Visit note: undercarriage for an all-electric drilling machine

The customer builds drilling machines in small series for quarries and tunnels. Their new machine has no hydraulics, so they need a steel crawler undercarriage with electric travel drive, ready to bolt under it. They expect 30 a year.

Load and travel
- Payload 10 t. The undercarriage itself may weigh 6 t at most.
- Average ground pressure below 60 kPa, laden.
- At least 0.4 km/h. It only moves between holes.
- Laden, it must climb a 30 % slope, stand on it without power, and turn on the spot on gravel.

Size
- At most 5.0 m long and 2.5 m wide, for their low loader.
- Deck no more than 950 mm above the ground.
- Their flat base is 2.9 m long. Beyond its ends the undercarriage may rise to 1.2 m.

What it mates with
- The base stands on two lengthwise sills, 200 mm wide and 1,070 mm between centres, over three cross lines 1,190 mm apart.
- It bolts down through sixteen 24 mm holes. Twelve lie 1,083 mm either side of the middle, 100 mm before and behind each cross line. Four lie 405 mm either side, 1,367 mm fore and aft of centre.
- The upper machine has the inverters and the emergency stop. It gives 400 V three-phase, for travel motors rated at 15 kW in all.
- Their depots stock shoes for 135 mm pitch chain. Keep that pitch.

Surroundings
Mud, stones, rain and drilling slurry; electrical parts to IP55. Fitters must be able to tension the tracks on site with a hand tool.

Price
The middle of the market. Cost counts, but a machine stuck at the face costs them more.

Our shop
We are a steel fabricator with a machine shop, and we can have castings and forgings made. We hob and harden gears but have no gear grinder, and our lathes take nothing over 300 mm across.

The designer's answer:

**What the ground and the turn demand**

I assume 5.3 t for the undercarriage, so 15.3 t or 150 kN stands on the tracks. With 3,677 mm between the wheel axles and 400 mm shoes, the pressure is 150 / (2 × 0.4 × 3.677) = 51 kPa. Shoes of 300 mm would give 68 kPa, which is too much.

The slope isn't the hard case. A 30 % grade needs 43 kN, plus 14 kN of rolling resistance at a tenth of the weight. Turning on the spot needs more. With 0.7 sideways friction the scrubbing moment is 0.7 × 150 × 3.677 / 4 = 97 kN m. Over a gauge of 1.85 m that is 52 kN a track, and 60 kN with rolling resistance. The pins run at a radius of 293 mm, so each sprocket needs 17.5 kN m for a short time.

**Two drives that don't fit side by side**

Each track gets a 7.5 kW four-pole brake motor, which uses the 15 kW. A motor in line with the sprocket would hang with its cowl 214 mm above the ground. I put it on a parallel-shaft gearbox, 465 mm above the axle, where its cowl clears the ground by 679 mm.

From the sprocket inward, gearbox and motor reach 385 mm past the machine's middle. Two at the same end would overlap by 770 mm, and spreading the tracks by that much makes the machine 3.03 m wide. So the drives stand at diagonally opposite corners, and apart from the chains one side is the other turned half a turn. The gearboxes begin more than 1,550 mm from the centre, clear of the customer's base.

**From 1,450 to 4.5 rpm without ground teeth**

Three helical stages, 25:111, 17:69 and 17:80, give 84.8:1. A planetary stage with sun 23 and ring 65 gives 3.83:1, so the total is 324:1. Rated torque is 49.4 × 324 × 0.9 = 14.4 kN m, and 21.6 kN m with half as much again from the inverter.

A fourth stage could be left out if the large helical wheel drove the sprocket directly, but its tooth force would rise from 18 to 70 kN. Four planets share the load at about 16 kN a mesh. The sun floats in its spline to let them do so, and each planet pin is held in both cheeks of the carrier.

The gears are 16MnCr5, case hardened and run as hobbed; only the ring is 42CrMo4, broached and induction hardened. Each helical tooth is cut 0.3 mm thin to allow for distortion in the quench. They will be louder than ground gears, but run only between holes.

The case halves are cast iron with 9 mm walls; the drum and the output flange are ductile iron. Ring gear, the output wheel's blank, drum, flange, sprocket and idler exceed the lathe, so they are milled. The sprocket shaft runs in two 130 mm taper roller bearings. The chain pulls 92 mm outside the middle of the outer one, which at rated pull carries at most about 98 kN. At 4.5 rpm its static strength decides: about 500 kN, against 146 kN at peak pull.

**Chain and rollers**

The links are drop forged, like the shoes, with 24 mm pins. At peak pull a pin sees 74 kN / (2 × 452 mm²) = 82 MPa in shear. The sprocket has 27 teeth at half pitch, so a bush lies in every second gap and each gap works only every other turn.

Nine bottom rollers a side carry about 8 kN each on level ground. If a ridge puts one track's whole 75 kN on one roller, its two bronze bushes see 13 MPa. Rollers, carrier rollers and idler share shaft, bushes and metal face seals. That gives one set of spares and longer runs of the same turned parts.

**An idler that gives way to stones**

A plain screw would tension the chain, but a stone in the sprocket would then load chain and bearings without limit. I use a grease cylinder on a preloaded spring. When the tight run passes round the idler, rated torque puts 2 × 49 = 98 kN on it, and peak torque 148 kN. The spring, 45 mm wire at about 1,020 N/mm, is fitted 100 mm short at 102 kN and reaches 153 kN after 50 mm more. On an 85 mm piston that means 180 to 270 bar.

Shear in the wire is 770 MPa at the stop, or about 1,080 with the coil's curvature. It is therefore hot coiled, peened and preset. In a hard turn the idler takes about 119 kN and backs off 17 mm. Whether the slackened chain then stays on is still to be tested; if it doesn't, the spring needs more preload.

**A frame that passes under the upper chain**

Crossbeams laid straight on the track beams would foul the upper run. The legs therefore leave the beam's inner cheek below the chain and climb to two 220 mm square tubes under the customer's sills. Rectangular tubes join the end legs. The deck plates are 20 mm thick on 15 mm pads, with their top at 830 mm. That is 5 mm above the cross tubes, so a flat base lies freely.

At 30 a year, laser-cut S355 plate welded with sawn tube and bar needs no tooling. A cast frame would need large patterns. Plates inside the track beam stand behind every leg plate, so that the cheek isn't bent.

The deck's outer ends only take bolts. A 260 × 20 mm plate yields at 13.5 kN on the bolt line, 443 mm from its pad. The load must come down through the sills.

**Cables**

One 16 mm screened cable carries power and brake supply from each terminal box. It is clipped to the gearbox and ends at a keyed connector under the inner tube. The pins are on the motor's half, so the live half has none exposed. An earth screw sits beside it.

**Building and servicing it**

The frame is welded and painted first. Then come spring pack, idler, rollers, drives and chains. In the gearbox, the first wheel overlaps the third shaft's rear bearing by 23 mm. The second and third shafts must therefore go in together, already meshed.

A bolted cover in the outer cheek gives access to the grease valve, so tension is set with a grease gun. One master pin opens each chain.

**Check against the brief**

- Payload 10 t: not met yet, and still to be tested. I estimate weld peaks of 295 MPa when turning on the tracks' ends. Standing on two diagonal track ends, one corner reaches about 385 MPa and yields locally unless a stiff upper machine is bolted on. Before release, that corner must be reinforced until its estimated peak is at most 310 MPa without such help, a tenth below the 345 MPa at which S355 over 16 mm thick yields. The model still lacks this reinforcement.
- Mass under 6 t: met by estimate. The budget was 4.6 t; the pieces add up to about 5.3 t. To be weighed.
- Ground pressure: met, 51 kPa on average against 60.
- Length and width: met, 4.39 m and 2.26 m against 5.0 and 2.5.
- Deck height: met, 830 mm against 950. The drives rise to 1.06 m at the breather, outside the base, against 1.2 m: met.
- Sills, bolt holes and 135 mm pitch: met, with 210 mm pads at 1,070 by 1,190 mm and sixteen 24 mm holes at the given places. The customer must say whether their stocked shoes fit our links' bolt holes.
- Speed: met, 0.49 km/h against 0.4.
- 30 % slope: met, with 98 kN of rated pull against 57 kN. The brakes hold 60 × 324 = 19.4 kN m a side, or 133 kN together, against 43 kN.
- Turning on the spot: met only above rated torque, 17.5 against 14.4 kN m rated and 21.6 peak, so for short spells. Motor heating is to be tested.
- 400 V, 15 kW: met, with two 7.5 kW motors. IP55: the motors are rated for it; the whole is to be tested.
- Tensioning on site: met, with a spanner and a grease gun.
- Shop limits: met in hobbing and turning. Broaching and hot coiling aren't among the shop's stated means, so the ring, the inner splines and the recoil spring need suppliers. Price: not costed yet; due before release.

Weak spots still open:
- At two corners the drums hang only 72 mm above the ground, partly inboard of the shoes, and the gearboxes beside them 117 mm. The model has no guard against large stones there; one must be added.
- The idler's fork reaches an estimated 280 MPa under 21 kN sideways, and 310 MPa with a worn chain. Its fatigue life under repeated turns, and that of the frame's welds, must be worked out before release.
- The master pin's tail clears the chain guides by 2 mm at full side play. The guides must be set further out.

design.py (build123d, millimetres) builds the pieces and their assembly, and ends with product, the parts list, where each made piece names the folder of its shop programs. Its other words: bodies: what moves as one, the first standing still; joins: how the copies of a body hold; joints: a tree, each at 0 in the pose drawn; stops: copies that meet at the end of a range; loops: pins that close a linkage; couples: gears, screws, belts and cables; rolls: how it runs on the floor; springs: their two ends; cables: drawn only; order: each copy with the way it comes from, and how far; show: about six seconds of the product at work; along: threaded on before the wire is fixed; carries: the load of its use; yearly: how many are made in a year; spec: the ratings, loads, sizes and flows of such a product; drives: what moves each axis; tools: tool points with their payload. Part 1 of 4:

FILE: design.py
"""Steel crawler undercarriage, 10 t, with two electric gearmotors at diagonally opposite corners.

x runs across, y along the tracks, z up. Sizes are those of the right side; the left side is the same, turned half a turn.
Round pieces lie along their own z. On the pieces of a drive, z is the distance from the machine's middle plane;
on those of a tensioner, the distance from the middle crossbeam. A turned surface is [start, (diameter, end), ...].
"""
import cmath
import math
from collections import namedtuple

from build123d import *


# at: the mouths; along: the way in; tap: length of thread; sink: a counterbore's diameter and depth
Holes = namedtuple("Holes", "at along d depth tap sink pitch ream", defaults=(0, None, None, False))
Gear = namedtuple("Gear", "module teeth helix start end backlash", defaults=(0.3,))
Key = namedtuple("Key", "width height length shaft middle sunk")  # DIN 6885 A
Bearing = namedtuple("Bearing", "name bore outside width grams count cone cup", defaults=(None, None))  # cone, cup: their widths
UP, DOWN = (0, 0, 1), (0, 0, -1)
COARSE = {6: 1, 8: 1.25, 10: 1.5, 12: 1.75, 16: 2, 20: 2.5, 24: 3, 36: 4}
HEXAGON = {6: (10, 4), 8: (13, 5.3), 10: (16, 6.4), 12: (18, 7.5), 16: (24, 10), 20: (30, 12.5)}  # ISO 4017: flats, head
PRESS, LIGHT_PRESS = 0.09, 0.07  # shaft over hole: in hubs and eyes, and for the chain's pins and the seal rings


def circle(d, count, z, first=0, centre=0j):
    spots = [centre + cmath.rect(d / 2, math.radians(first + 360 * k / count)) for k in range(count)]
    return [(p.real, p.imag, z) for p in spots]


def paired(points, z):
    return [(hand * x, y, z) for x, y in points for hand in (1, -1)]


# ---- Chain. A link set has its bush at the origin, its pin at y = PITCH and its shoe toward +z
PITCH, LINKS, LINK_BEND = 135, 68, (-8, 30)
SHOE_WIDTH, SHOE_PLATE, GROUSER = 400, 8, 18
GROUSERS_Y, GROUSER_TIP, GROUSER_FOOT = (23, 112), 7, 13
LINK_TOP, LINK_RAIL = 33, 42  # from the pin to the shoe, and to the rail
SHOE_FACE = LINK_TOP + SHOE_PLATE
LIP_INNER, LIP_OUTER = 32, 38
NOTCH_X, NOTCH_WIDTH, NOTCH_Y, NOTCH_R = 43.5, 45, 123, 6.5
MUD_SLOT = (38, 16)
FORGE_DRAFT, FORGE_STOCK = 5, 3
LINK_X = (24, 43.5, 44.5, 63)  # faces of the bush eye, then of the pin eye
BUSH_EYE, PIN_EYE, LINK_BODY, RAIL_NOSE = 31, 29, 100, 13
WINDOW_Z, NUT_SEAT = -3, 19
WINDOW_SIDE = [(8, -22), (14, -16), (14, 8), (9.4, 14), (9.4, NUT_SEAT - WINDOW_Z)]  # it narrows to a pocket that keeps the nut from turning
WINDOW = WINDOW_SIDE + [(-y, z) for y, z in WINDOW_SIDE[::-1]]
SHOE_BOLTS = [(36, 46), (49.5, 89)]
SHOE_HOLES = [Holes(paired(SHOE_BOLTS, SHOE_FACE), DOWN, 13, SHOE_PLATE), Holes(paired([(130, PITCH / 2)], SHOE_FACE), DOWN, 15, SHOE_PLATE)]
PIN_D, BUSH_D, BUSH_BORE, PIN_END = 24, 38, 24.4, 64
JOINT_SEAL_D, JOINT_SEAL_SUNK = 36, 4
PIN = [-PIN_END, (PIN_D + LIGHT_PRESS, PIN_END)]
MASTER_PIN = [-74, (PIN_D + 0.03, LINK_X[3]), (32, 69)]  # a drive fit, kept by its head and a spring pin
SPRING_PIN = (3, 5, 40)  # ISO 8752: bore, diameter, length
MASTER_PIN_HOLE = Holes([(PIN_D / 2, 0, -65.7)], (-1, 0, 0), SPRING_PIN[1], PIN_D)
BUSH, BUSH_INSIDE = [-LINK_X[1], (BUSH_D + PRESS, LINK_X[1])], [-LINK_X[1], (BUSH_BORE, LINK_X[1])]
SHOE_NUT = 10.8

# ---- Track
TRACK_X = 925
SPROCKET_TEETH = 27  # a bush lies in every second gap
LINK_TURN = 720 / SPROCKET_TEETH
WHEEL_R = PITCH / 2 / math.sin(math.radians(LINK_TURN / 2))  # of the pins, on sprocket and idler
GROUND_PINS = SHOE_FACE + GROUSER
AXLE_Z = GROUND_PINS + WHEEL_R
SPROCKET_Y, IDLER_Y = -1850, 1827
ADJUST, RECOIL = 80, 50  # strokes of the grease cylinder and of the spring; a packed chain rides over the teeth at 46

# ---- Rollers and idler, which share shaft, bushes and seals
ROLLER_D, ROLLER_FLANGE, ROLLER_WAIST, ROLLER_HALF = 120, 146, 96, 80
CARRIER_D, CARRIER_RIB = 102, 126  # the rib runs between the links and guides the upper run
TREAD_FROM, TREAD_TO = 20, 66
ROLLERS_Y = [350 * k for k in range(-4, 5)]
CARRIERS_Y = (-850, 850)
ROLLER_Z = GROUND_PINS + LINK_RAIL + ROLLER_D / 2 + 0.1
JOURNAL, BRONZE_D, BRONZE_FROM = 50, 57, 24
JOURNAL_PLAY = 0.2  # half of it is left once the bush is pressed in
THRUST_D, THRUST_PLAY = 66, 0.2  # side loads pass from the shell through a bush's flange to the collar's face
OIL_ROOM_D, OIL_ROOM_HALF, OIL_GROOVE = 74, 22, (5, 1)  # 0.1 litre between the bushes; grooves lead it to the thrust faces and the seals
FACE_SEAL_D, FACE_SEAL_BORE, FACE_SEAL_WIDTH, FACE_SEAL_SUNK = 86, 68, 12, 11.5
COLLAR_FACE, SHAFT_END, SHAFT_SEAT = ROLLER_HALF + 1, 125, 42
SEAL_FLOOR, BRONZE_TO = ROLLER_HALF - FACE_SEAL_SUNK, COLLAR_FACE - THRUST_PLAY
ROLLER_BORE = [-ROLLER_HALF, (FACE_SEAL_D, -SEAL_FLOOR), (BRONZE_D, SEAL_FLOOR), (FACE_SEAL_D, ROLLER_HALF)]
ROLLER_SHELL = [-ROLLER_HALF, (ROLLER_FLANGE, -TREAD_TO), (ROLLER_D, -TREAD_FROM), (ROLLER_WAIST, TREAD_FROM), (ROLLER_D, TREAD_TO), (ROLLER_FLANGE, ROLLER_HALF)]
CARRIER_SHELL = [-ROLLER_HALF, (CARRIER_D, -TREAD_FROM), (CARRIER_RIB, TREAD_FROM), (CARRIER_D, ROLLER_HALF)]
ROLLER_SHAFT = [-SHAFT_END, (SHAFT_SEAT + PRESS, -COLLAR_FACE), (JOURNAL - JOURNAL_PLAY, COLLAR_FACE), (SHAFT_SEAT + PRESS, SHAFT_END)]
# A filling lance goes down the shaft to the cross hole in the oil room, and the air comes out round it
OIL_WAYS = [Holes([(0, 0, SHAFT_END)], DOWN, 14, SHAFT_END + 5, tap=15, pitch=1.5), Holes([(JOURNAL / 2, 0, 0)], (-1, 0, 0), 6, JOURNAL)]
# A copper ring to DIN 7603 A seals each roller plug, drain plug and grease valve on its flat seat: thread, outside and thickness
ROLLER_PLUG_RING, DRAIN_PLUG_RING, VALVE_RING = (14, 18, 1.5), (20, 24, 1.5), (10, 13.5, 1)
BRONZE, BRONZE_INSIDE = [BRONZE_FROM, (BRONZE_D + PRESS, SEAL_FLOOR), (THRUST_D, BRONZE_TO)], [BRONZE_FROM, (JOURNAL, BRONZE_TO)]
COLLAR_R, COLLAR_FOOT, COLLAR_EAR, COLLAR_SPAN, COLLAR_WIDTH = 48, 50, 27, 174, SHAFT_END - COLLAR_FACE
COLLAR_BOLT_X, COLLAR_BOLT_Y = 104, 68
COLLAR_HOLES = Holes(paired([(COLLAR_BOLT_Y, COLLAR_FOOT)], COLLAR_BOLT_X - COLLAR_FACE), (0, -1, 0), 17.5, COLLAR_EAR)
IDLER_TREAD, IDLER_WIDTH, IDLER_FLANGE, IDLER_FLANGE_WIDTH = 485.4, 124, 524, 42
IDLER_RIM, IDLER_WEB, IDLER_HUB = 445, 16, 110
IDLER_WINDOWS = (6, 290, 76)  # count, circle, diameter
IDLER_CLAMP_HOLES = Holes(circle(180, 6, IDLER_WEB / 2), DOWN, 8, IDLER_WEB)

# ---- Track beam
BEAM_HALF, BEAM_TOP, BEAM_END, SIDE_T, TOP_T = 145, 540, 1490, 8, 8
STRIP_W, STRIP_T = 60, 20
BEAM_FOOT = ROLLER_Z + COLLAR_FOOT
SIDE_FOOT, SIDE_TOP, BEAM_INSIDE = BEAM_FOOT + STRIP_T, BEAM_TOP - TOP_T, BEAM_HALF - SIDE_T
FORK_END, FORK_TOP, FORK_CHAMFER = 1910, 460, 20  # each cheek of the idler's fork is ribbed by a flange, two rails and a roller strip
FORK_FLANGE_T, FORK_FLANGE_ROOT, FORK_FLANGE_TIP = 12, 120, 12  # the flange's thickness, and its width at either end
FORK_FLARE, FORK_FLARE_R = (30, 60), 130  # where its taper meets its flare: from the root, and across
FORK_SLOPE, RIBS_END = [(BEAM_END, SIDE_TOP), (1700, FORK_TOP)], FORK_END - FORK_CHAMFER
SIDE_OUTLINE = [(-BEAM_END, SIDE_FOOT), (RIBS_END, SIDE_FOOT), (FORK_END, SIDE_FOOT + FORK_CHAMFER), (FORK_END, FORK_TOP), *FORK_SLOPE[::-1], (-BEAM_END, SIDE_TOP)]
HATCH, HATCH_AT, HATCH_COVER, HATCH_T, HATCH_DROP = (150, 90), (620, 380), (210, 150), 8, 10
HATCH_BOLTS = [(88, 30), (88, -30)]
HATCH_HOLES = Holes([(HATCH_AT[0] + x, HATCH_AT[1] + y, z) for x, y, z in paired(HATCH_BOLTS, SIDE_T)], DOWN, 8, SIDE_T, tap=SIDE_T)
GUIDE, GUIDE_LENGTH, GUIDES_Y = (65, 130, 10), 170, (-1225, 1225)
GUIDE_X, GUIDE_BOLT_X, GUIDE_BOLT_Y = 79, 111, 50  # the master pin's tail passes between the guides
GUIDE_HOLES = Holes([(GUIDE_BOLT_X - GUIDE_X, 0, z) for z in (GUIDE_BOLT_Y, -GUIDE_BOLT_Y)], (0, 1, 0), 17.5, GUIDE[2])
STRIP_BOLTS = sorted([(y + s * COLLAR_BOLT_Y, COLLAR_BOLT_X) for y in ROLLERS_Y for s in (1, -1)]
                     + [(y + s * GUIDE_BOLT_Y, GUIDE_BOLT_X) for y in GUIDES_Y for s in (1, -1)])
STRIP_X = BEAM_HALF - STRIP_W / 2
STRIP_HOLES = Holes([(x - STRIP_X, y, -STRIP_T / 2) for y, x in STRIP_BOLTS], UP, 16, STRIP_T, tap=STRIP_T)
TOP_HOLES = Holes(paired([(COLLAR_BOLT_X, y + s * COLLAR_BOLT_Y) for y in CARRIERS_Y for s in (1, -1)], TOP_T), DOWN, 18, TOP_T)
MUD_WINDOW = (170, 180)  # under each carrier roller: soil falls through it, and out of the open beam
NUT_BAR = (35, 240, 20)  # under the top plate: it takes a carrier roller's bolts, and bridges the window
NUT_BAR_HOLES = Holes([(0, s * COLLAR_BOLT_Y, NUT_BAR[2] / 2) for s in (1, -1)], DOWN, 16, NUT_BAR[2], tap=NUT_BAR[2])
RAIL, RAIL_GAP = (45, 20), 143  # the rails are tacked on a gauge bar, and their welds lie on the side that doesn't guide
RAILS_Y = {"Guide rail": (1060, RIBS_END), "Seat rail": (480, 600)}  # for the idler's blocks, and for the spring seat
END_PLATE_T, END_PLATE_WIDTH, STRAP_T = 30, 300, 12
STRAP_OUTLINE = [(-BEAM_HALF, -1620), (-75, -1620), (-75, -1545), (BEAM_HALF, -1545), (BEAM_HALF, -1330), (85, -1330), (85, -1420), (-85, -1420),
                 (-85, -1330), (-BEAM_HALF, -1330)]
BULKHEAD_Y, BULKHEAD_T, ROLLER_NOTCH = -10, 20, 25
ARCH_R, ARCH_T, FORK_ARCH_Y = 118, 20, 1448  # the spring pack slides in under the arches
SEAT_U, SEAT_T, SEAT_R = 805, 30, 290
GUSSET_T, GUSSETS_Z = 25, (228, 472)  # between the seat's bolts; the beam's floor and its top plate back them
GUSSET_OUTLINE = [(0, 0), (130, 0), (130, -6), (82, -22), (62, -44), (52, -110), (10, -240), (0, -240)]  # from the corner, clear of the sprocket's teeth

# ---- Upper frame
DECK_TOP, DECK_T, DECK_HALF, DECK_WIDTH, CROSS_Y = 830, 20, 1130, 260, 1190
DECK_HOLE, TIP_HOLES, TAB_HOLE = 24, [(1083, 100), (1083, -100)], (405, -177)
DECK_WINDOW, DECK_WINDOW_X, LONG_WINDOW = (160, 145), 527, (470, 130)
TAB_X, TAB_Y, WING_NOTCH, WING_NOTCH_Y = 466, -215, (110, 44), -48
PAD_T, PAD_WIDTH, PAD_X, PAD_REACH = 15, 210, 535, 170
INNER_BEAM, INNER_WALL, INNER_R, INNER_X = 220, 6, 20, 545
INNER_TOP = DECK_TOP - DECK_T - PAD_T
INNER_FOOT, INNER_IN, INNER_OUT = INNER_TOP - INNER_BEAM, INNER_X - INNER_BEAM / 2, INNER_X + INNER_BEAM / 2
LEG_T, LEG_GAP, CAP_T = 15, 210, 6
LEGS_Y = (-CROSS_Y, 0, CROSS_Y)
DIAPHRAGMS_Y = [y + way * (LEG_GAP + LEG_T) / 2 for y in LEGS_Y for way in (-1, 1)] + [FORK_ARCH_Y]  # in the track beam, one behind each leg plate
FLOOR_END = DIAPHRAGMS_Y[0] - SIDE_T / 2  # a floor closes the track beam from the drive to the first leg
INNER_END = CROSS_Y + LEG_GAP / 2 - CAP_T
CROSS_BOX, CROSS_WALL, CROSS_R, CROSS_HALF, CROSS_Z, BOX_END_T = (300, 350), 6, 24, 325, 650, 20  # 5 under the deck; inside its wrapping
FILM_T = 0.8
LEG_IN, LEG_OUT = CROSS_HALF + BOX_END_T, TRACK_X - BEAM_HALF
LEG_ROOF, LEG_SHIN = [(INNER_OUT, 672), (LEG_OUT, 510)], [(726, BEAM_FOOT), (450, 545)]
LEG_LAP = 40  # a leg plate laps onto the top plate, and reaches down over the roller strip
LEG_FOOT = [(742, BEAM_TOP + 20), (LEG_OUT + LEG_LAP, BEAM_TOP + 6), (LEG_OUT + LEG_LAP, BEAM_TOP), (LEG_OUT, BEAM_TOP), (LEG_OUT, BEAM_FOOT), *LEG_SHIN]
LEG_KNEE_Z, LEG_SHOULDER_X = LEG_SHIN[1][1], 560
KNEE_X, KNEE_PLATE_Z, FLOOR_SLOPE = 460, LEG_KNEE_Z + 8, 46  # knee plate and floor close an end leg from the cross box to the roller strip
FLOOR_LENGTH = (LEG_OUT - KNEE_X - CAP_T * math.sin(math.radians(FLOOR_SLOPE))) / math.cos(math.radians(FLOOR_SLOPE))
BOX_END_HOLE, BOX_END_HOLE_UP = 220, 25  # above the knee plate
DRAIN_D = 40  # a notch at the foot of each leg floor and box end
SOCKET_Y, SOCKET_PLATE, SOCKET_T, SOCKET_BODY = -900, (120, 130), 8, (58, 94, 56)
SOCKET_HOLES = Holes(paired([(40, 0)], 0), UP, 6, SOCKET_T, tap=SOCKET_T)
SOCKET_PIN, SOCKET_PINS = (4, 15), [(9, y) for y in (-4, 12, 28)]  # the pins are on the motor's side, so that the live half has none
EARTH_HOLE, EARTH_GLAND_X, EARTH_LEAD = Holes([(32, 55, 0)], UP, 6, SOCKET_T, tap=SOCKET_T), 12, 3.6
EARTH_PALM, EARTH_BARREL = (10, 1.7), (5.5, 10, 18)  # the lug: width and thickness; diameter, from, to

# ---- Tensioner
SPRING_WIRE, SPRING_D, SPRING_FROM, SPRING_TO = 45, 225, 40, 545  # hot coiled from 52CrMoV4, hardened, end ground, shot peened and preset
SPRING_COILS, SPRING_FREE = 7, 605  # 1,020 N/mm: 102 kN as fitted and 153 kN at the stop, over the 98 and 148 kN that rated and peak torque put on the idler
PILOT_D, PILOT_T = SPRING_D - 2 * SPRING_WIRE - 4, 20  # the spigots that centre the spring's ends
BACK_FROM = BULKHEAD_Y + BULKHEAD_T
BACK_PLATE, BACK_PLATE_BORE = [BACK_FROM, (SPRING_D, SPRING_FROM), (PILOT_D, SPRING_FROM + PILOT_T)], [BACK_FROM, (40.5, SPRING_FROM + PILOT_T)]
BACK_HOLES = Holes(paired([(65, 0)], BACK_FROM), UP, 12, 25, tap=19)
BULKHEAD_HOLES = Holes([(x, y, 0) for x, y, _ in BACK_HOLES.at], UP, 13.5, BULKHEAD_T)
SPRING_SEAT_TO, BLOCK_HEIGHT, BLOCK_OUT = 585, RAIL_GAP - 3, BEAM_INSIDE - 2  # play for a slideway that stays as welded, to ISO 13920 B
TIE_NUT, TIE_HEAD, TIE_BODY = (55, 31), (72, 18), 56
TIE_ROD = [BACK_FROM - 45, (36, BACK_FROM + 10), (30, BACK_FROM + 18), (40, BACK_PLATE[-1][1] + RECOIL), (TIE_BODY - 1, SPRING_TO),
           (TIE_BODY + PRESS, SPRING_SEAT_TO - TIE_HEAD[1]), (TIE_HEAD[0] - 2, SPRING_SEAT_TO - 0.5)]
CYLINDER_D, CYLINDER_OUTSIDE, CYLINDER_FLOOR, CYLINDER_FLANGE = 85, 108, 640, 603  # 270 bar with the spring at its stop
CYLINDER, CYLINDER_BORE = [SPRING_SEAT_TO, (160, CYLINDER_FLANGE), (CYLINDER_OUTSIDE, 880)], [CYLINDER_FLOOR, (CYLINDER_D, 880)]
CYLINDER_HOLES = Holes(circle(134, 4, CYLINDER_FLANGE, 45), DOWN, 13.5, CYLINDER_FLANGE - SPRING_SEAT_TO)
SPRING_SEAT_HOLES = Holes([(x, y, SPRING_SEAT_TO) for x, y, _ in CYLINDER_HOLES.at], DOWN, 12, 32, tap=26)
SPRING_SEAT_CLAMP_HOLES = Holes(paired([(108, 28), (108, 0), (108, -28)], SPRING_SEAT_TO), DOWN, 8, SPRING_SEAT_TO - SPRING_TO)
VALVE_Y = 625
GREASE_WAYS = [Holes([(CYLINDER_OUTSIDE / 2, 0, VALVE_Y)], (-1, 0, 0), 10, CYLINDER_OUTSIDE / 2 + 4, tap=15, sink=(18, 2), pitch=1),
               Holes([(0, 0, CYLINDER_FLOOR)], DOWN, 20, 22)]
PISTON_FROM = CYLINDER_FLOOR + ADJUST
PISTON_SEAL, WEAR_RING, WEAR_RINGS_AT = (70, 10, 8), (CYLINDER_D - 3, 15), (30, 100)  # groove diameter, width, and places along the piston
PISTON_LENGTH, PISTON_D, ROD_SPIGOT = 165, CYLINDER_D - 0.4, (32, 30)
PISTON = [PISTON_FROM, (PISTON_D, PISTON_FROM + PISTON_SEAL[2]), (PISTON_SEAL[0], PISTON_FROM + PISTON_SEAL[2] + PISTON_SEAL[1] + 1),
          *[step for at in WEAR_RINGS_AT for step in ((PISTON_D, PISTON_FROM + at), (WEAR_RING[0], PISTON_FROM + at + WEAR_RING[1]))],
          (PISTON_D, PISTON_FROM + PISTON_LENGTH)]
ROD_FROM = PISTON_FROM + PISTON_LENGTH
PISTON_BORE = [ROD_FROM - ROD_SPIGOT[1] - 2, (ROD_SPIGOT[0], ROD_FROM)]
BLOCK_BACK, BLOCK_FRONT, YOKE_T, YOKE_HEIGHT = 285, 60, 60, 96
YOKE_Y = IDLER_Y - BLOCK_BACK - YOKE_T
PUSH_ROD = [ROD_FROM - ROD_SPIGOT[1], (ROD_SPIGOT[0] + PRESS, ROD_FROM), (56, YOKE_Y), (ROD_SPIGOT[0] + PRESS, YOKE_Y + ROD_SPIGOT[1])]
YOKE_BOLTS = [(108, 26), (108, -26)]
YOKE_HOLES = Holes(paired(YOKE_BOLTS, YOKE_T), DOWN, 17.5, YOKE_T)
BLOCK_HOLES = Holes([(-BLOCK_BACK, y, x - COLLAR_FACE) for x, y in YOKE_BOLTS], (1, 0, 0), 16, 40, tap=34)
BLOCK_WINDOWS = Holes([(-100, 0, 0), (-190, 0, 0)], UP, 80, BLOCK_OUT - COLLAR_FACE)

# ---- Gear train: three helical stages and a planetary one
# The flanks run as hobbed and hardened, with backlash for the quench, where a gearbox works would grind them
MOTOR_PINION, FIRST_WHEEL = Gear(2.5, 25, 15, 239, 275), Gear(2.5, 111, -15, 241, 273)
SECOND_PINION, SECOND_WHEEL = Gear(4, 17, -15, 278, 338), Gear(4, 69, 15, 280, 335)
THIRD_PINION, OUTPUT_WHEEL = Gear(5, 17, 15, 360, 445), Gear(5, 80, -15, 363, 443)
SUN, PLANET, RING = Gear(5, 23, 0, 556, 609), Gear(5, 21, 0, 558, 608), Gear(5, 65, 0, 553, 613, -0.3)
SPLINE, SUN_SPLINE = Gear(5, 22, 0, 628, 655, 0.1), Gear(2.5, 29, 0, 410, 485, 0.1)
PLANETS, ORBIT = 4, SUN.module * (SUN.teeth + PLANET.teeth) / 2


def pitch_r(gear):
    return gear.module * gear.teeth / 2 / math.cos(math.radians(gear.helix))


def tip_d(gear):
    return 2 * (pitch_r(gear) + gear.module)


def apex(a, b, from_a, from_b):
    """The point to the left of the line from a to b, at those distances from its ends."""
    base = abs(b - a)
    return a + (b - a) / base * cmath.rect(from_a, math.acos((from_a ** 2 + base ** 2 - from_b ** 2) / (2 * from_a * base)))


MOTOR_AT = 465j  # the shafts' places in the gearbox, from its output: along the track, and up
THIRD_AT = cmath.rect(pitch_r(THIRD_PINION) + pitch_r(OUTPUT_WHEEL), math.radians(73))
SECOND_AT = apex(THIRD_AT, MOTOR_AT, pitch_r(SECOND_PINION) + pitch_r(SECOND_WHEEL), pitch_r(MOTOR_PINION) + pitch_r(FIRST_WHEEL))
SECOND_BEARING, THIRD_BEARING = Bearing("ball bearing 6309 C3", 45, 100, 25, 830, 8), Bearing("ball bearing 6310 C3", 50, 110, 27, 1070, 8)
OUTPUT_BEARING = Bearing("taper roller bearing 30220", 100, 180, 37, 3650, 20, 34, 29)
HUB_BEARING = Bearing("taper roller bearing 32026", 130, 200, 45, 4950, 28, 45, 34)
MOTOR_BEARING, RACE_ANGLE = Bearing("ball bearing 6308", 40, 90, 23, 630, 8), 16
K6, N6 = 0.012, 0.05  # a shaft's seat over its bearing's bore, light and heavy
H7, G7, N7 = 0.02, 0.07, 0.05  # a housing's seat over a small and a large outer ring that slide, and under one that is pressed

# ---- Gearbox
MOTOR_FACE, CASE_BACK, CASE_SPLIT, HEAD_FACE, CASE_FRONT = 180, 195, 325, 360, 515
CASE_HALF, CASE_BOTTOM, CASE_LEDGE, CASE_TOP, HEAD_R = 282, -235, 390, 690, 268
CASE_WALL, CAST_DRAFT = 9, 1.2
FOOT_HALF, FOOT_TOP, PAD_FOOT = 289, -120, 310
BACK_BEVEL, FRONT_BEVEL = 22, 34
ROOF_EAVE, ROOF_RIDGE, ROOF_RIBS_X = (266, 415), 497, range(52, 190, 33)
HEAD_RIBS = range(-6, 55, 10)  # degrees above the level
BAND_R, BAND_WIDTH = 274, 28  # the ribs end in a smooth band along the joint
LUG_T, LUG_TOP, LUG_BLEND, LUG_HOLE = 44, 672, 9, Holes([(24, 635, 472)], (-1, 0, 0), 25, 48)
BOSS_H, BOSSES = 7, ((SECOND_AT, 80), (THIRD_AT, 88))
FACE_RIB_T, FACE_RIB_R = 14, 3  # ribs inside the face that the gearmotor hangs on
FACE_RIBS = {44: (-120, -90, -60, -7, 26, 154, 187), 34: (73, 106)}  # height: degrees round the output; the low ones cross the bearing bosses
SEAT_BACK, SEAT_FRONT = 207, 495  # outer faces of the intermediate bearings
SHIM_T = 1  # behind each rear bearing, chosen to set the shaft's end play
SHIMS = {"Second": (80, 100), "Third": (90, 110), "Output": (150, 180)}  # DIN 988
OUTPUT_BACK, OUTPUT_FRONT, LIP_SEAL = 211, 499, (100, 120, 12)
MOTOR_FLANGE, MOTOR_SPIGOT, MOTOR_BOLTS, MOTOR_SHAFT = 300, 230, 265, (38, 80)  # IEC 60072 flange FF265 (132 B5) and shaft
CASE_SCREWS, CASE_DOWELS = [(120, -210), (250, -203), (246, 120), (243, 430), (172, 637)], [(250, -30)]
CASE_SCREW_SUNK, INNER_BOSS = 18, 9  # bosses behind the tapped holes of the back wall
REAR_HOLES = [Holes(paired(CASE_SCREWS, CASE_BACK), UP, 13.5, CASE_SPLIT - CASE_BACK, sink=(20, CASE_SCREW_SUNK)),
              Holes(circle(MOTOR_BOLTS, 4, MOTOR_FACE, 45, MOTOR_AT), UP, 12, 24, tap=19),
              Holes([(0, -190, CASE_BACK)], UP, 20, CASE_WALL + INNER_BOSS, tap=CASE_WALL + INNER_BOSS, sink=(28, 1), pitch=1.5)]
REAR_DOWELS, FRONT_DOWELS = [Holes(paired(CASE_DOWELS, CASE_SPLIT), way, 12, 16, ream=True) for way in (DOWN, UP)]
FRONT_SCREW_HOLES = Holes(paired(CASE_SCREWS, CASE_SPLIT), UP, 12, 27, tap=21)
FLANGE_SCREWS = 226
FLANGE_SCREW_HOLES = Holes(circle(FLANGE_SCREWS, 8, CASE_FRONT, 22.5), DOWN, 16, 53, tap=30)
FACE_DOWELS, FLANGE_DOWELS = [Holes(circle(FLANGE_SCREWS, 2, CASE_FRONT), way, 12, 16, ream=True) for way in (DOWN, UP)]
DOWEL_SLOT = (16, 12 + H7)  # length and width, in the front case's joint and in the output flange
PADS_Y, PADS_Z = (353, -162), (214, 492)
REAR_PAD_HOLES, FRONT_PAD_HOLES = [[Holes([(hand * FOOT_HALF, y, z) for y in PADS_Y], (-hand, 0, 0), 24, 42, tap=33) for hand in (1, -1)] for z in PADS_Z]
LID = Plane(Pos(0, CASE_TOP, CASE_SPLIT) * Rot(-90 - CAST_DRAFT, 0, 0))
BREATHER_HOLE = Holes([LID.from_local_coords((-92, 97))], -LID.z_dir, 20, CASE_WALL + 2, tap=CASE_WALL + 2, pitch=1.5)
PORT = Plane(Pos(CASE_HALF, 228, CASE_SPLIT) * Rot(0, -CAST_DRAFT, 0) * Pos(0, 0, 87) * Location(Plane.YZ))  # the inspection cover's seat
PORT_D, PORT_COVER, PORT_BOLTS = 50, (140, 110), [(58, 43), (58, -43)]
GASKET_T, GASKET_SQUEEZED = 2, 1.6
PORT_HOLES = [Holes([PORT.origin], -PORT.z_dir, PORT_D, CASE_WALL + 1),
              Holes([PORT.from_local_coords(at) for at in paired(PORT_BOLTS, 0)], -PORT.z_dir, 8, 16, tap=12)]  # blind, in two ribs
CLIP_HOLES = Holes([(-20, 170, CASE_BACK), (190, 130, CASE_BACK)], UP, 6, 10.5, tap=8)
RATING_PLATE = (150, 76, 1)
PINION_HUB = [MOTOR_FACE, (54, MOTOR_PINION.start), (tip_d(MOTOR_PINION), MOTOR_PINION.end)]  # this and the shafts below
PINION_BORE = [MOTOR_FACE, (MOTOR_SHAFT[0], MOTOR_PINION.end)]
PINION_WASHER = (13, 50, 6)  # its screw draws the pinion against the motor shaft's shoulder
MOTOR_CENTRE = Holes([(0, 0, MOTOR_FACE + MOTOR_SHAFT[1])], DOWN, 12, 37, tap=28)  # DIN 332 DR
SECOND_SHAFT = [SEAT_BACK + 1, (45 + K6, 232), (50 + PRESS, SECOND_PINION.start), (tip_d(SECOND_PINION), SECOND_PINION.end), (55, 470), (45 + K6, SEAT_FRONT - 1)]
FIRST_BLANK, FIRST_BORE = [234, (80, FIRST_WHEEL.start), (tip_d(FIRST_WHEEL), FIRST_WHEEL.end), (80, 278)], [234, (50, 278)]
THIRD_SHAFT = [SEAT_BACK + 1, (50 + K6, 234), (57, 279), (60 + PRESS, SECOND_WHEEL.end), (72, THIRD_PINION.start), (tip_d(THIRD_PINION), THIRD_PINION.end),
               (60, 468), (50 + K6, SEAT_FRONT - 1)]
SECOND_BLANK, SECOND_BORE = [SECOND_WHEEL.start, (tip_d(SECOND_WHEEL), SECOND_WHEEL.end)], [SECOND_WHEEL.start, (60, SECOND_WHEEL.end)]
FIRST_WHEEL_HOLES, SECOND_WHEEL_HOLES = [Holes(circle(180, 6, wheel.end, 30), DOWN, 48, wheel.end - wheel.start) for wheel in (FIRST_WHEEL, SECOND_WHEEL)]
OUTPUT_BORE, OUTPUT_WEB = 120, (176, 350, 29)  # the wheel's hollows: inner and outer diameter, depth
OUTPUT_WHEEL_HOLES = Holes(circle(255, 6, OUTPUT_WHEEL.end, 30), DOWN, 40, OUTPUT_WHEEL.end - OUTPUT_WHEEL.start)
HOLLOW_SHAFT = [CASE_BACK, (100 + N6, 248), (116, 350), (132, OUTPUT_WHEEL.start), (OUTPUT_BORE + PRESS, 462), (100 + N6, CASE_FRONT)]
HOLLOW_STEP = SUN_SPLINE.start + 0.3  # the sun floats in its spline, so that the planets share the load
HOLLOW_SPLINE = SUN_SPLINE._replace(backlash=-0.1)
HOLLOW_BORE = [CASE_BACK, (82, HOLLOW_STEP), (68, CASE_FRONT)]
SUN_SHAFT = [SUN_SPLINE.start, (tip_d(SUN_SPLINE), SUN_SPLINE.end), (66, CASE_FRONT), (88, SUN.start), (tip_d(SUN), SUN.end)]
SUN_HOLE = Holes([(0, 0, SUN_SHAFT[0])], UP, 20, 52, tap=44)
DRAW_WASHER, DRAW_WASHER_BORE = [[SUN_SPLINE.start - 12, (d, SUN_SPLINE.start)] for d in (80, 22)]
MOTOR_KEY, FIRST_KEY, SECOND_KEY = Key(10, 8, 70, 38, 220, 5), Key(14, 9, 36, 50, 254, 5.5), Key(18, 11, 50, 60, 307, 7)
OUTPUT_KEY = Key(32, 18, 70, OUTPUT_BORE, 403, 11)

# ---- Final drive
RING_D, RING_FROM, RING_TO, RING_PILOT, RING_BORE, RING_BOLTS = 470, 556, 610, 380, 317, 425
FLANGE_NECK, FLANGE_FROM, FLANGE_RECESS, FLANGE_FLOOR, FLANGE_BORE = 290, 528, 345, 542, 130
FLANGE_HOLES = [Holes([(x, y, FLANGE_FLOOR) for x, y, _ in FLANGE_SCREW_HOLES.at], DOWN, 17.5, FLANGE_FLOOR - CASE_FRONT, sink=(26, 17)),
                Holes(circle(RING_BOLTS, 12, RING_FROM), DOWN, 16, RING_FROM - FLANGE_FROM, tap=RING_FROM - FLANGE_FROM)]
OIL_PORTS, OIL_PORT_Z = [cmath.rect(1, math.radians(a)) for a in (165, 255)], FLANGE_FLOOR - 1  # to fill up to, and to drain
OIL_PORT_HOLES = [Holes([(p.real * RING_D / 2, p.imag * RING_D / 2, OIL_PORT_Z)], (-p.real, -p.imag, 0), 10, (RING_D - FLANGE_RECESS) / 2 + 10, tap=11, pitch=1)
                  for p in OIL_PORTS]
RING_HOLES = Holes(circle(RING_BOLTS, 12, RING_TO), DOWN, 17.5, RING_TO - RING_FROM)
DRUM_D, DRUM_WALL, DRUM_FLOOR, DRUM_NOSE, DRUM_END, SEAT_BOLTS = 560, 8, 640, 250, 885, 508
HUB_BACKS = (761, 810)  # where the two bearings' outer rings bear
HUB_SEAL = (160, 210, 857, 871)  # bore, outside, start, and the lapped face
DRUM_BORE = [RING_TO, (RING_PILOT, RING.end), (310, 655), (238, 716), (HUB_BEARING.outside - N7, HUB_BACKS[0]), (184, HUB_BACKS[1]),
             (HUB_BEARING.outside - N7, HUB_SEAL[2]), (HUB_SEAL[1], DRUM_END)]
DRUM_HOLES = [Holes(circle(RING_BOLTS, 12, DRUM_FLOOR), DOWN, 17.5, DRUM_FLOOR - RING_TO, sink=(28, 2)),
              Holes(circle(SEAT_BOLTS, 12, SEAT_U, 15), DOWN, 20, 42, tap=34)]
SEAT_HOLES = Holes(circle(SEAT_BOLTS, 12, SEAT_U + SEAT_T, 15), DOWN, 22, SEAT_T)
CARRIER_FROM, CAGE_FROM, CAGE_TO, CARRIER_DISC, CARRIER_TO = 544, 556, 612, 643, 692  # two cheeks, joined by four posts, hold each pin at both ends
CAGE_D, CAGE_ROOM, CAGE_WINDOW, CAGE_CORNER = 292, 190, 130, 11
CARRIER = [CARRIER_FROM, (CAGE_D, CARRIER_DISC), (148, CARRIER_TO)]
KEEPER_D, KEEPER_T, KEEPER_NIP = 132, 6, 0.2
CARRIER_BORE = [CARRIER_FROM, (KEEPER_D + 2, SPLINE.start - KEEPER_NIP), (102, CARRIER_TO)]
PLANET_PIN_D, NEEDLE_D, NEEDLE_WIDTH, NEEDLE, NEEDLES = 45, 52, 20, 2.5, 46
PLANET_PIN_HEAD, PLANET_PIN_SEAT = 48, 40
PLANET_PIN = [CARRIER_FROM, (PLANET_PIN_HEAD + K6, CAGE_FROM), (PLANET_PIN_D - 0.04, CAGE_TO), (PLANET_PIN_SEAT + PRESS, CARRIER_DISC + 7)]
PLANET_BLANK = [CAGE_FROM + 0.5, (70, PLANET.start), (tip_d(PLANET), PLANET.end), (70, CAGE_TO - 0.5)]
PLANET_BORE = [PLANET_BLANK[0], (NEEDLE_D - N7, PLANET_BLANK[-1][1])]
WEB_FROM, WEB_TO, SPROCKET_PILOT, SPROCKET_BOLTS = 915, 935, 156, 204
SPROCKET_SHAFT = [SPLINE.start, (tip_d(SPLINE), SPLINE.end), (96, CARRIER_TO), (130, 715), (126, 720), (130 + N6, 855), (HUB_SEAL[0] + PRESS, 887),
                  (DRUM_NOSE - 4, WEB_FROM), (SPROCKET_PILOT - 0.4, 945)]  # its flange passes through the drive seat
SPROCKET_SHAFT_HOLES = [Holes(circle(SPROCKET_BOLTS, 12, WEB_FROM), DOWN, 20, 28, tap=28), Holes(circle(60, 3, SPLINE.start), UP, 10, 26, tap=21)]
LOCKNUT, LOCKNUT_SLOT = (130, 175, 693, 714), (12, 5)  # KM26: thread, outside, from, to; width and depth
TAB_WASHER_T, TAB_WASHER_D, TAB_WASHER_TEETH, INNER_TAB = 2, 149, 19, (14, 5)  # MB26
TAB_SLOT = Key(16, 8, 44, LOCKNUT[0], 702, 6)
SPROCKET_WIDTH, SPROCKET_TIP, SPROCKET_RIM, GAP_R, GAP_FLANK = 36, 606, 480, 19.3, 30
SPROCKET_HOLES = Holes(circle(SPROCKET_BOLTS, 12, WEB_TO), DOWN, 22, WEB_TO - WEB_FROM)

# ---- Circlip of a planet pin, DIN 471
EXTERNAL_CIRCLIP_T = 1.75  # ring thickness
EXTERNAL_CIRCLIP_LUG = 6  # height of the lugs, across the ring
EXTERNAL_CIRCLIP_B = 4.4  # ring's width opposite the gap
EXTERNAL_CIRCLIP_HOLE = 2.5  # plier holes
EXTERNAL_CIRCLIP_WIDE = 5.0  # width of a lug, along the ring
EXTERNAL_CIRCLIP_GROOVE = 37.5  # groove diameter
EXTERNAL_CIRCLIP_GAP = 5.6  # gap between the lugs, fitted
CIRCLIP_GROOVE = (EXTERNAL_CIRCLIP_GROOVE, 1.85)

# ---- Brake motor, frame 132M
MOTOR_BODY, MOTOR_FINS, BODY_FROM, BODY_TO, FIN_PITCH, FLANGE_RIB = 224, 268, -215, 90, 19, 8
COWL_D, COWL_FROM, COWL_TO = 276, -385, -205
STATOR = (200, 133, -130, 10)  # outside, bore, from, to
SHIELD_BACK, BRAKE_D, BRAKE_BACK = -240, 165, -306
TERMINAL_BOX, TERMINAL_Z, TERMINAL_OUT, TERMINAL_FLOOR = (160, 150), -70, -218, -128
GLAND_X, CABLE_D = -172, 16


# ======== Features that many pieces share

STANDING, HANGING = (Align.CENTER, Align.CENTER, Align.MIN), (Align.CENTER, Align.CENTER, Align.MAX)


def level(z):
    return Plane.XY.offset(z)


def xy(point):
    return point.real, point.imag


def contour(steps, edge=1, bore=False):
    """The (r, z) corners of a turned surface, with each outside corner chamfered."""
    out = -1 if bore else 1
    radii, ends = [d / 2 for d, _ in steps[1:]], [steps[0]] + [z for _, z in steps[1:]]
    beside = [radii[0] - 9 * out] + radii + [radii[-1] - 9 * out]
    points = []
    for k, r in enumerate(radii):
        first, last = [edge if (r - other) * out > edge else 0 for other in (beside[k], beside[k + 2])]
        points += [(r - out * first, ends[k]), (r, ends[k] + first), (r, ends[k + 1] - last), (r - out * last, ends[k + 1])]
    return list(dict.fromkeys(points))


def outline(points, plane=Plane.XY, radius=0):
    with BuildSketch(plane) as sketch:
        with BuildLine():
            Polyline(*points, close=True)
        make_face()
        if radius:
            fillet(sketch.vertices(), radius)
    return sketch.sketch


def half_section(outside, inside=None, edge=1):
    """What is revolved to give a turned piece. A bore that starts further on than the outside is blind."""
    points = contour(outside, edge)
    if not inside:
        back = [(0, points[-1][1]), (0, outside[0])]
    elif inside[0] > outside[0]:
        back = contour(inside, edge, True)[:1:-1] + [(inside[1][0] / 2, inside[0]), (0, inside[0]), (0, outside[0])]
    else:
        back = contour(inside, edge, True)[::-1]
    return outline(points + back, Plane.XZ)


def disc(d, start, end, at=0j, mode=Mode.ADD):
    with Locations((*xy(at), min(start, end))):
        Cylinder(d / 2, abs(end - start), align=STANDING, mode=mode)


def boss(r, root, tip, at=0j, mode=Mode.ADD, draft=2):
    """A cast boss or hollow, of radius r at its tip."""
    with Locations(Plane((*xy(at), root), z_dir=(0, 0, tip - root))):
        Cone(r + abs(tip - root) * math.tan(math.radians(draft)), r, abs(tip - root), align=STANDING, mode=mode)


def bore(steps, at=0j, edge=1):
    """Cuts a stepped bore, with a lead-in at each mouth."""
    points = contour(steps, edge, True)
    section = outline(points + [(0, points[-1][1]), (0, steps[0])], Plane((*xy(at), 0), (1, 0, 0), (0, -1, 0)))
    revolve(section, Axis((*xy(at), 0), UP), mode=Mode.SUBTRACT)


def drill(*patterns):
    for holes in patterns:
        with Locations(*[Plane(at, z_dir=holes.along) for at in holes.at]):
            core = holes.d - (holes.pitch or COARSE[holes.d]) if holes.tap else holes.d
            if holes.depth > holes.tap:
                Cylinder(core / 2, holes.depth, align=STANDING, mode=Mode.SUBTRACT)
            if holes.tap:
                Cylinder(holes.d / 2, holes.tap, align=STANDING, mode=Mode.SUBTRACT)
            if holes.sink:
                Cylinder(holes.sink[0] / 2, holes.sink[1], align=STANDING, mode=Mode.SUBTRACT)


def keyseat(key):
    with Locations((key.shaft / 2 - key.sunk, 0, key.middle)):
        Box(key.height, key.width, key.length - key.width, align=(Align.MIN, Align.CENTER, Align.CENTER), mode=Mode.SUBTRACT)
    ends = [(key.shaft / 2 - key.sunk, 0, key.middle + way * (key.length - key.width) / 2) for way in (1, -1)]
    drill(Holes(ends, (1, 0, 0), key.width, key.height))


def keyway_top(key):
    return key.shaft / 2 - key.sunk + key.height + 0.3


def keyway(key, way=1):
    with Locations((way * keyway_top(key) / 2, 0, key.middle)):
        Box(keyway_top(key), key.width, 500, mode=Mode.SUBTRACT)


def flank(gear, root, tip, count=6):
    """Points up one side of a 20 degree involute tooth that is centred on +x."""
    helix, r = math.radians(gear.helix), pitch_r(gear)
    pressure = math.atan(math.tan(math.radians(20)) / math.cos(helix))
    base = r * math.cos(pressure)
    half = math.pi / 2 / gear.teeth - gear.backlash / 2 / r + math.tan(pressure) - pressure
    low, high = [math.sqrt(max(radius / base, 1) ** 2 - 1) for radius in (root, tip)]
    rolls = [low + (high - low) * k / (count - 1) for k in range(count)]
    points = [cmath.rect(base * math.hypot(1, roll), -(half - roll + math.atan(roll))) for roll in rolls]
    return ([cmath.rect(root, -half)] if root < base else []) + points


def twist(gear, z):
    """Degrees by which the teeth have wound on at z."""
    return math.degrees((z - gear.start) * math.tan(math.radians(gear.helix)) / pitch_r(gear))


def hobbed_flank(gear):
    """The fillet that the hob's corner leaves in a pinion's root, and the involute above it. On a wheel, the involute runs down to the root."""
    if gear.teeth > 40:
        return flank(gear, pitch_r(gear) - 1.25 * gear.module, tip_d(gear) / 2)
    r, nose, depth = pitch_r(gear), 0.2 * gear.module, 1.05 * gear.module
    slope = math.tan(math.radians(20)) / math.cos(math.radians(gear.helix))
    corner = math.pi * r / 2 / gear.teeth + depth * slope + nose * math.hypot(1, slope) - gear.backlash / 2
    runs = [depth / slope * k / 4 for k in range(5)]
    root = [(r + complex(-depth, run) * (1 + nose / math.hypot(depth, run))) * cmath.rect(1, -(corner + run) / r) for run in runs]
    return root[:-1] + flank(gear, abs(root[-1]), tip_d(gear) / 2)


def toothed(gear):
    """The toothed length of a gear, as a solid."""
    rising, step, edges = hobbed_flank(gear), cmath.rect(1, 2 * math.pi / gear.teeth), []
    for k in range(gear.teeth):
        up, down, following = [[(*xy(p * step ** k), gear.start) for p in run] for run in (rising, [p.conjugate() for p in rising[::-1]], [rising[0] * step])]
        edges += [Edge.make_spline(up), Edge.make_line(up[-1], down[0]), Edge.make_spline(down), Edge.make_line(down[-1], following[0])]
    face, width = Face(Wire(edges)), (0, 0, gear.end - gear.start)
    return Solid.extrude_linear_with_rotation(face, (0, 0, gear.start), width, twist(gear, gear.end)) if gear.helix else Solid.extrude(face, width)


def inner_teeth(gear):
    """The outline of the broach for a ring gear or a splined hub."""
    rising = flank(gear, pitch_r(gear) - gear.module, pitch_r(gear) + 1.25 * gear.module, 7)
    tooth = rising + [p.conjugate() for p in rising[::-1]]
    return [xy(p * cmath.rect(1, 2 * math.pi * k / gear.teeth)) for k in range(gear.teeth) for p in tooth]


def turned(outside, inside=None, holes=(), gear=None, spline=None, seat=None, slot=None, edge=1):
    """A turned piece, with its teeth, its spline, keyseat or keyway, and its holes."""
    hobbed = {tip_d(teeth): teeth for teeth in (gear, spline) if teeth}
    outside = [outside[0]] + [(d - 4.6 * hobbed[d].module if d in hobbed else d, z) for d, z in outside[1:]]
    with BuildPart() as piece:
        revolve(half_section(outside, None if gear else inside, edge), Axis.Z)
        for teeth in hobbed.values():
            add(toothed(teeth))
        if gear and inside:
            bore(inside)
        if seat:
            keyseat(seat)
        if slot:
            keyway(slot)
        drill(*holes)
    return piece.part

def plate(points, thickness, windows=(), rounds=(), holes=(), radius=0):
    """A cut plate. windows: (centre, size, corner radius); rounds: (centre, diameter)."""
    with BuildPart() as piece:
        with BuildSketch():
            add(outline(points, radius=radius))
            for at, size, corner in windows:
                with Locations(at):
                    RectangleRounded(*size, corner, mode=Mode.SUBTRACT)
            for at, d in rounds:
                with Locations(at[:2]):
                    Circle(d / 2, mode=Mode.SUBTRACT)
        extrude(amount=thickness, dir=UP)
        drill(*holes)
    return piece.part


def oblong(width, height, x=0, y=0):
    return [(x + a * width / 2, y + b * height / 2) for a, b in ((-1, -1), (1, -1), (1, 1), (-1, 1))]


def tube(size, corner, wall, half):
    with BuildPart() as piece:
        with BuildSketch():
            RectangleRounded(*size, corner)
            RectangleRounded(size[0] - 2 * wall, size[1] - 2 * wall, corner - wall, mode=Mode.SUBTRACT)
        extrude(amount=half, both=True)
    return piece.part


# ======== Chain

def on_lip(r, degrees):
    return PITCH + r * math.sin(math.radians(degrees)), r * math.cos(math.radians(degrees))


SHOE_UNDERSIDE = [(3, 39.5), (12, 39.5), (26, LINK_TOP), (128, LINK_TOP), on_lip(LIP_INNER, 0)]  # the tail is raised over the next shoe's lip


def shoe_forging():
    top = [SHOE_UNDERSIDE[0], (4, 45.5), (GROUSERS_Y[0] - 5.75, 45.5)]
    for y in GROUSERS_Y:
        top += [(y - GROUSER_FOOT / 2, SHOE_FACE), (y - GROUSER_TIP / 2, GROUND_PINS), (y + GROUSER_TIP / 2, GROUND_PINS), (y + GROUSER_FOOT / 2, SHOE_FACE)]
    del top[3]
    lean = 40 * math.tan(math.radians(FORGE_DRAFT))
    with BuildPart() as shoe:
        with BuildSketch(Plane.YZ) as section:
            with BuildLine():
                Polyline(*SHOE_UNDERSIDE)
                Polyline(*top, (124, SHOE_FACE), on_lip(LIP_OUTER, 5))
                RadiusArc(on_lip(LIP_OUTER, 5), on_lip(LIP_OUTER, 25), LIP_OUTER)
                Line(on_lip(LIP_OUTER, 25), on_lip(LIP_INNER, 32))
                RadiusArc(SHOE_UNDERSIDE[-1], on_lip(LIP_INNER, 32), LIP_INNER)
            make_face()
            fillet(section.vertices().group_by(Axis.Y)[-1], 2)
            fillet([v for v in section.vertices() if 10 < v.X < 120 and 40 < v.Y < 46], 3)
        extrude(amount=SHOE_WIDTH, both=True)
        ends = [(hand * (SHOE_WIDTH / 2 + way * lean), LINK_TOP - way * 40) for hand, way in ((-1, 1), (1, 1), (1, -1), (-1, -1))]
        extrude(outline(ends, Plane.XZ), 2 * PITCH, both=True, mode=Mode.INTERSECT)
    return shoe.part


def shoe_openings(z):
    """The mud slot, and two notches in the lip that clear the next links."""
    with BuildSketch(level(z)) as openings:
        with Locations((0, PITCH / 2)):
            SlotOverall(*MUD_SLOT, rotation=90)
        with Locations(*paired([(NOTCH_X, NOTCH_Y + 20)], 0)):
            RectangleRounded(NOTCH_WIDTH, 40, NOTCH_R)
    return openings.sketch


def make_shoe():
    with BuildPart() as shoe:
        add(shoe_forging())
        extrude(shoe_openings(0), GROUND_PINS, mode=Mode.SUBTRACT)
        drill(*SHOE_HOLES)
    return shoe.part


def link_half(x, eye_y, eye, way):
    """One eye with its length of body and rail, on the die's parting."""
    top, rail = LINK_TOP + FORGE_STOCK, -LINK_RAIL - FORGE_STOCK
    arc = [xy(cmath.rect(eye, math.radians(a))) for a in (102, 160, 212)]
    corners = [arc[2], (-RAIL_NOSE + 2, rail), (LINK_BODY, rail), (LINK_BODY, top), (28, top), arc[0]]
    with BuildSketch(Plane.YZ.offset(x)) as half:
        with BuildLine():
            ThreePointArc(*[(eye_y + way * y, z) for y, z in arc])
            FilletPolyline(*[(eye_y + way * y, z) for y, z in corners], radius=5)
        make_face()
    return half.sketch


def link_forging(hand):
    inside, low, high, outside = LINK_X
    with BuildPart() as link:
        extrude(link_half(hand * low, 0, BUSH_EYE, 1), high - low, dir=(hand, 0, 0))
        extrude(link_half(hand * low, PITCH, PIN_EYE, -1), high - low, dir=(hand, 0, 0), mode=Mode.INTERSECT)
        for x, depth, eye_y, eye, way in ((low, low - inside, 0, BUSH_EYE, 1), (high, outside - high, PITCH, PIN_EYE, -1)):
            face = link_half(hand * x, eye_y, eye, way).face()
            extrude(face if face.normal_at().X * hand * way < 0 else -face, depth, taper=FORGE_DRAFT)
    return link.part


def link_bores(hand):
    return [Holes([(hand * LINK_X[0], 0, 0)], (hand, 0, 0), BUSH_D, LINK_X[1] - LINK_X[0]),
            Holes([(hand * LINK_X[2], PITCH, 0)], (hand, 0, 0), PIN_D, LINK_X[3] - LINK_X[2], sink=(JOINT_SEAL_D, JOINT_SEAL_SUNK))]


def link_bolt_holes(hand):
    return Holes([(hand * x, y, LINK_TOP) for x, y in SHOE_BOLTS], DOWN, 13, LINK_TOP - NUT_SEAT)


def make_right_link():
    with BuildPart() as link:
        add(link_forging(1))
        split(bisect_by=level(LINK_TOP), keep=Keep.BOTTOM)
        split(bisect_by=level(-LINK_RAIL), keep=Keep.TOP)
        with BuildSketch(Plane.YZ):
            with Locations(*[(y, WINDOW_Z) for _, y in SHOE_BOLTS]):
                Polygon(*WINDOW, align=None)
        extrude(amount=LINK_X[3], mode=Mode.SUBTRACT)
        drill(*link_bores(1), link_bolt_holes(1))
    return link.part


def make_left_link():
    with BuildPart() as link:
        add(make_right_link())
        mirror(about=Plane.YZ, mode=Mode.REPLACE)
    return link.part


def make_track_pin():
    return turned(PIN)


def make_master_pin():
    return turned(MASTER_PIN, holes=[MASTER_PIN_HOLE])


def make_track_bush():
    return turned(BUSH, BUSH_INSIDE, edge=0.6)


def make_joint_seal():
    return make_ring(PIN_D + LIGHT_PRESS, JOINT_SEAL_D, LINK_X[2] - LINK_X[1] + JOINT_SEAL_SUNK)


# ======== Frame

def make_outer_side_plate():
    return plate(SIDE_OUTLINE, SIDE_T, [((HATCH_AT[0], HATCH_AT[1] - HATCH_DROP), HATCH, 30)], holes=[HATCH_HOLES])


def make_inner_side_plate():
    return plate(SIDE_OUTLINE, SIDE_T)


def make_top_plate():
    return plate(oblong(2 * BEAM_HALF, 2 * BEAM_END), TOP_T, [((0, y), MUD_WINDOW, 20) for y in CARRIERS_Y], holes=[TOP_HOLES])


def make_fork_flange():
    """It tapers out along the cheek, and flares in an arc into the top plate, behind the idler's tread."""
    half, (along, across) = math.dist(*FORK_SLOPE) / 2, FORK_FLARE
    with BuildPart() as flange:
        with BuildSketch() as blank:
            add(outline([(-half, 0), (half, 0), (half, FORK_FLANGE_TIP), (along - half, across), (-half, FORK_FLANGE_ROOT)]))
            fillet(blank.vertices().sort_by(Axis.Y)[-2], FORK_FLARE_R)
        extrude(amount=FORK_FLANGE_T, dir=UP)
    return flange.part


def make_nut_bar():
    with BuildPart() as bar:
        Box(*NUT_BAR)
        drill(NUT_BAR_HOLES)
    return bar.part


def make_roller_strip():
    with BuildPart() as strip:
        with Locations((0, (RIBS_END - BEAM_END) / 2)):
            Box(STRIP_W, RIBS_END + BEAM_END, STRIP_T)
        drill(STRIP_HOLES)
    return strip.part


def rail(start, end):
    with BuildPart() as bar:
        Box(RAIL[0], end - start, RAIL[1])
    return bar.part


def make_guide_rail():
    return rail(*RAILS_Y["Guide rail"])


def make_seat_rail():
    return rail(*RAILS_Y["Seat rail"])


def beam_inside():
    """A diaphragm's outline about the tensioner's axis. It stands on the strips, and is cut back between them over the rollers."""
    gap = BEAM_HALF - STRIP_W
    half = [(gap, SIDE_FOOT + ROLLER_NOTCH), (gap + 10, SIDE_FOOT), (BEAM_INSIDE, SIDE_FOOT), (BEAM_INSIDE, SIDE_TOP)]
    return [(hand * x, z - AXLE_Z) for hand in (1, -1) for x, z in half[::hand]]


def make_bulkhead():
    return plate(beam_inside(), BULKHEAD_T, rounds=[((0, 0), 72)], holes=[BULKHEAD_HOLES])


def make_stiffener():
    return plate(beam_inside(), SIDE_T, rounds=[((0, 45), 190)])


def make_arch():
    foot, top = RAIL_GAP / 2 + RAIL[1], SIDE_TOP - AXLE_Z
    return plate(oblong(2 * BEAM_INSIDE, top - foot, y=(top + foot) / 2), ARCH_T, rounds=[((0, 0), 2 * ARCH_R)])


def make_beam_floor():
    return plate(oblong(2 * BEAM_INSIDE, BEAM_END + FLOOR_END, y=(FLOOR_END - BEAM_END) / 2), SIDE_T)


def make_seat_gusset():
    return plate(GUSSET_OUTLINE, GUSSET_T)


def make_end_plate():
    return plate(oblong(END_PLATE_WIDTH, BEAM_TOP - BEAM_FOOT, y=(BEAM_TOP + BEAM_FOOT) / 2), END_PLATE_T)


def make_seat_strap():
    return plate(STRAP_OUTLINE, STRAP_T, radius=12)


def seat_outline():
    """The drive seat: a round plate on a neck that reaches the track beam's end plate."""
    reach = -BEAM_END - END_PLATE_T - SPROCKET_Y
    with BuildSketch() as seat:
        Circle(SEAT_R)
        with Locations((reach / 2, (BEAM_TOP + BEAM_FOOT) / 2 - AXLE_Z)):
            Rectangle(reach, BEAM_TOP - BEAM_FOOT)
    return seat.sketch


def make_drive_seat():
    with BuildPart() as seat:
        extrude(level(SEAT_U) * seat_outline(), SEAT_T)
        bore([SEAT_U, (DRUM_NOSE, SEAT_U + SEAT_T)])
        drill(SEAT_HOLES)
    return seat.part


def make_end_leg_plate():
    return plate([(LEG_IN, INNER_TOP), (LEG_SHOULDER_X, INNER_TOP), *LEG_FOOT, (LEG_IN, LEG_KNEE_Z)], LEG_T)


def make_cradle_plate():
    corners = [(LEG_IN, INNER_TOP), (INNER_IN, INNER_TOP), (INNER_IN, INNER_FOOT), (INNER_OUT, INNER_FOOT), LEG_ROOF[0], *LEG_FOOT, (LEG_IN, LEG_KNEE_Z)]
    with BuildPart() as cradle:
        extrude(outline(corners), LEG_T, dir=UP)
        fillet([e for e in cradle.edges().filter_by(Axis.Z) if abs(e.center().Y - INNER_FOOT) < 1], INNER_R)  # the weld runs round the beam's corners
    return cradle.part


def make_middle_leg_plate():
    return plate([(INNER_IN, INNER_FOOT), (INNER_OUT, INNER_FOOT), LEG_ROOF[0], *LEG_FOOT, (INNER_IN, LEG_KNEE_Z)], LEG_T)


def make_leg_roof():
    return plate(oblong(math.dist(*LEG_ROOF) - 16, LEG_GAP), CAP_T)


def make_leg_floor():
    return plate(oblong(FLOOR_LENGTH, LEG_GAP, FLOOR_LENGTH / 2), CAP_T, rounds=[((FLOOR_LENGTH, 0), DRAIN_D)])


def make_knee_plate():
    return plate(oblong(KNEE_X - LEG_IN, LEG_GAP, (KNEE_X + LEG_IN) / 2), CAP_T)


def make_inner_beam():
    return tube((INNER_BEAM, INNER_BEAM), INNER_R, INNER_WALL, INNER_END)


def make_beam_cap():
    return plate(oblong(INNER_BEAM, INNER_BEAM), CAP_T, radius=INNER_R)


def make_cross_box():
    return tube(CROSS_BOX, CROSS_R, CROSS_WALL, CROSS_HALF)


def make_box_end():
    return plate(oblong(*CROSS_BOX), BOX_END_T, rounds=[((0, BOX_END_HOLE_UP), BOX_END_HOLE), ((0, -CROSS_BOX[1] / 2), DRAIN_D)], radius=CROSS_R)


def make_film_wrap():
    return tube([side + 2 * FILM_T for side in CROSS_BOX], CROSS_R + FILM_T, FILM_T, LEG_IN)


def make_end_pad():
    back = LEG_GAP / 2 + LEG_T
    return plate(oblong(PAD_WIDTH, PAD_REACH + back, PAD_X, (PAD_REACH - back) / 2), PAD_T, [((DECK_WINDOW_X, 0), [side - 14 for side in DECK_WINDOW], 12)])


def make_middle_pad():
    return plate(oblong(PAD_WIDTH, 2 * PAD_REACH, PAD_X), PAD_T, [((DECK_WINDOW_X, 0), [side - 14 for side in DECK_WINDOW], 12)])


def make_wing():
    edge = DECK_WIDTH / 2
    corners = [(LEG_IN, TAB_Y), (TAB_X, TAB_Y), (TAB_X, -edge), (DECK_HALF, -edge), (DECK_HALF, edge), (LEG_IN, edge)]
    return plate(corners, DECK_T, [((DECK_WINDOW_X, 0), DECK_WINDOW, 6), ((LEG_IN, WING_NOTCH_Y), WING_NOTCH, 20)],
                 [(at, DECK_HOLE) for at in (*TIP_HOLES, TAB_HOLE)], radius=8)


def make_middle_crossbeam():
    windows = [((0, 0), LONG_WINDOW, 6)] + [(at, DECK_WINDOW, 6) for at in paired([(DECK_WINDOW_X, 0)], 0)]
    return plate(oblong(2 * DECK_HALF, DECK_WIDTH), DECK_T, windows, [(at, DECK_HOLE) for at in paired(TIP_HOLES, 0)], radius=8)


def make_socket_plate():
    return plate(oblong(*SOCKET_PLATE), SOCKET_T, holes=[SOCKET_HOLES, EARTH_HOLE], radius=8)


def make_adjuster_cover():
    return plate(oblong(*HATCH_COVER), HATCH_T, rounds=[(at, 9) for at in paired(HATCH_BOLTS, 0)], radius=16)


def make_chain_guide():
    wide, high, wall = GUIDE
    with BuildPart() as guide:
        extrude(outline([(0, 0), (wide, 0), (wide, wall), (wall, wall), (wall, high), (0, high)]), GUIDE_LENGTH / 2, both=True)
        drill(GUIDE_HOLES)
    return guide.part
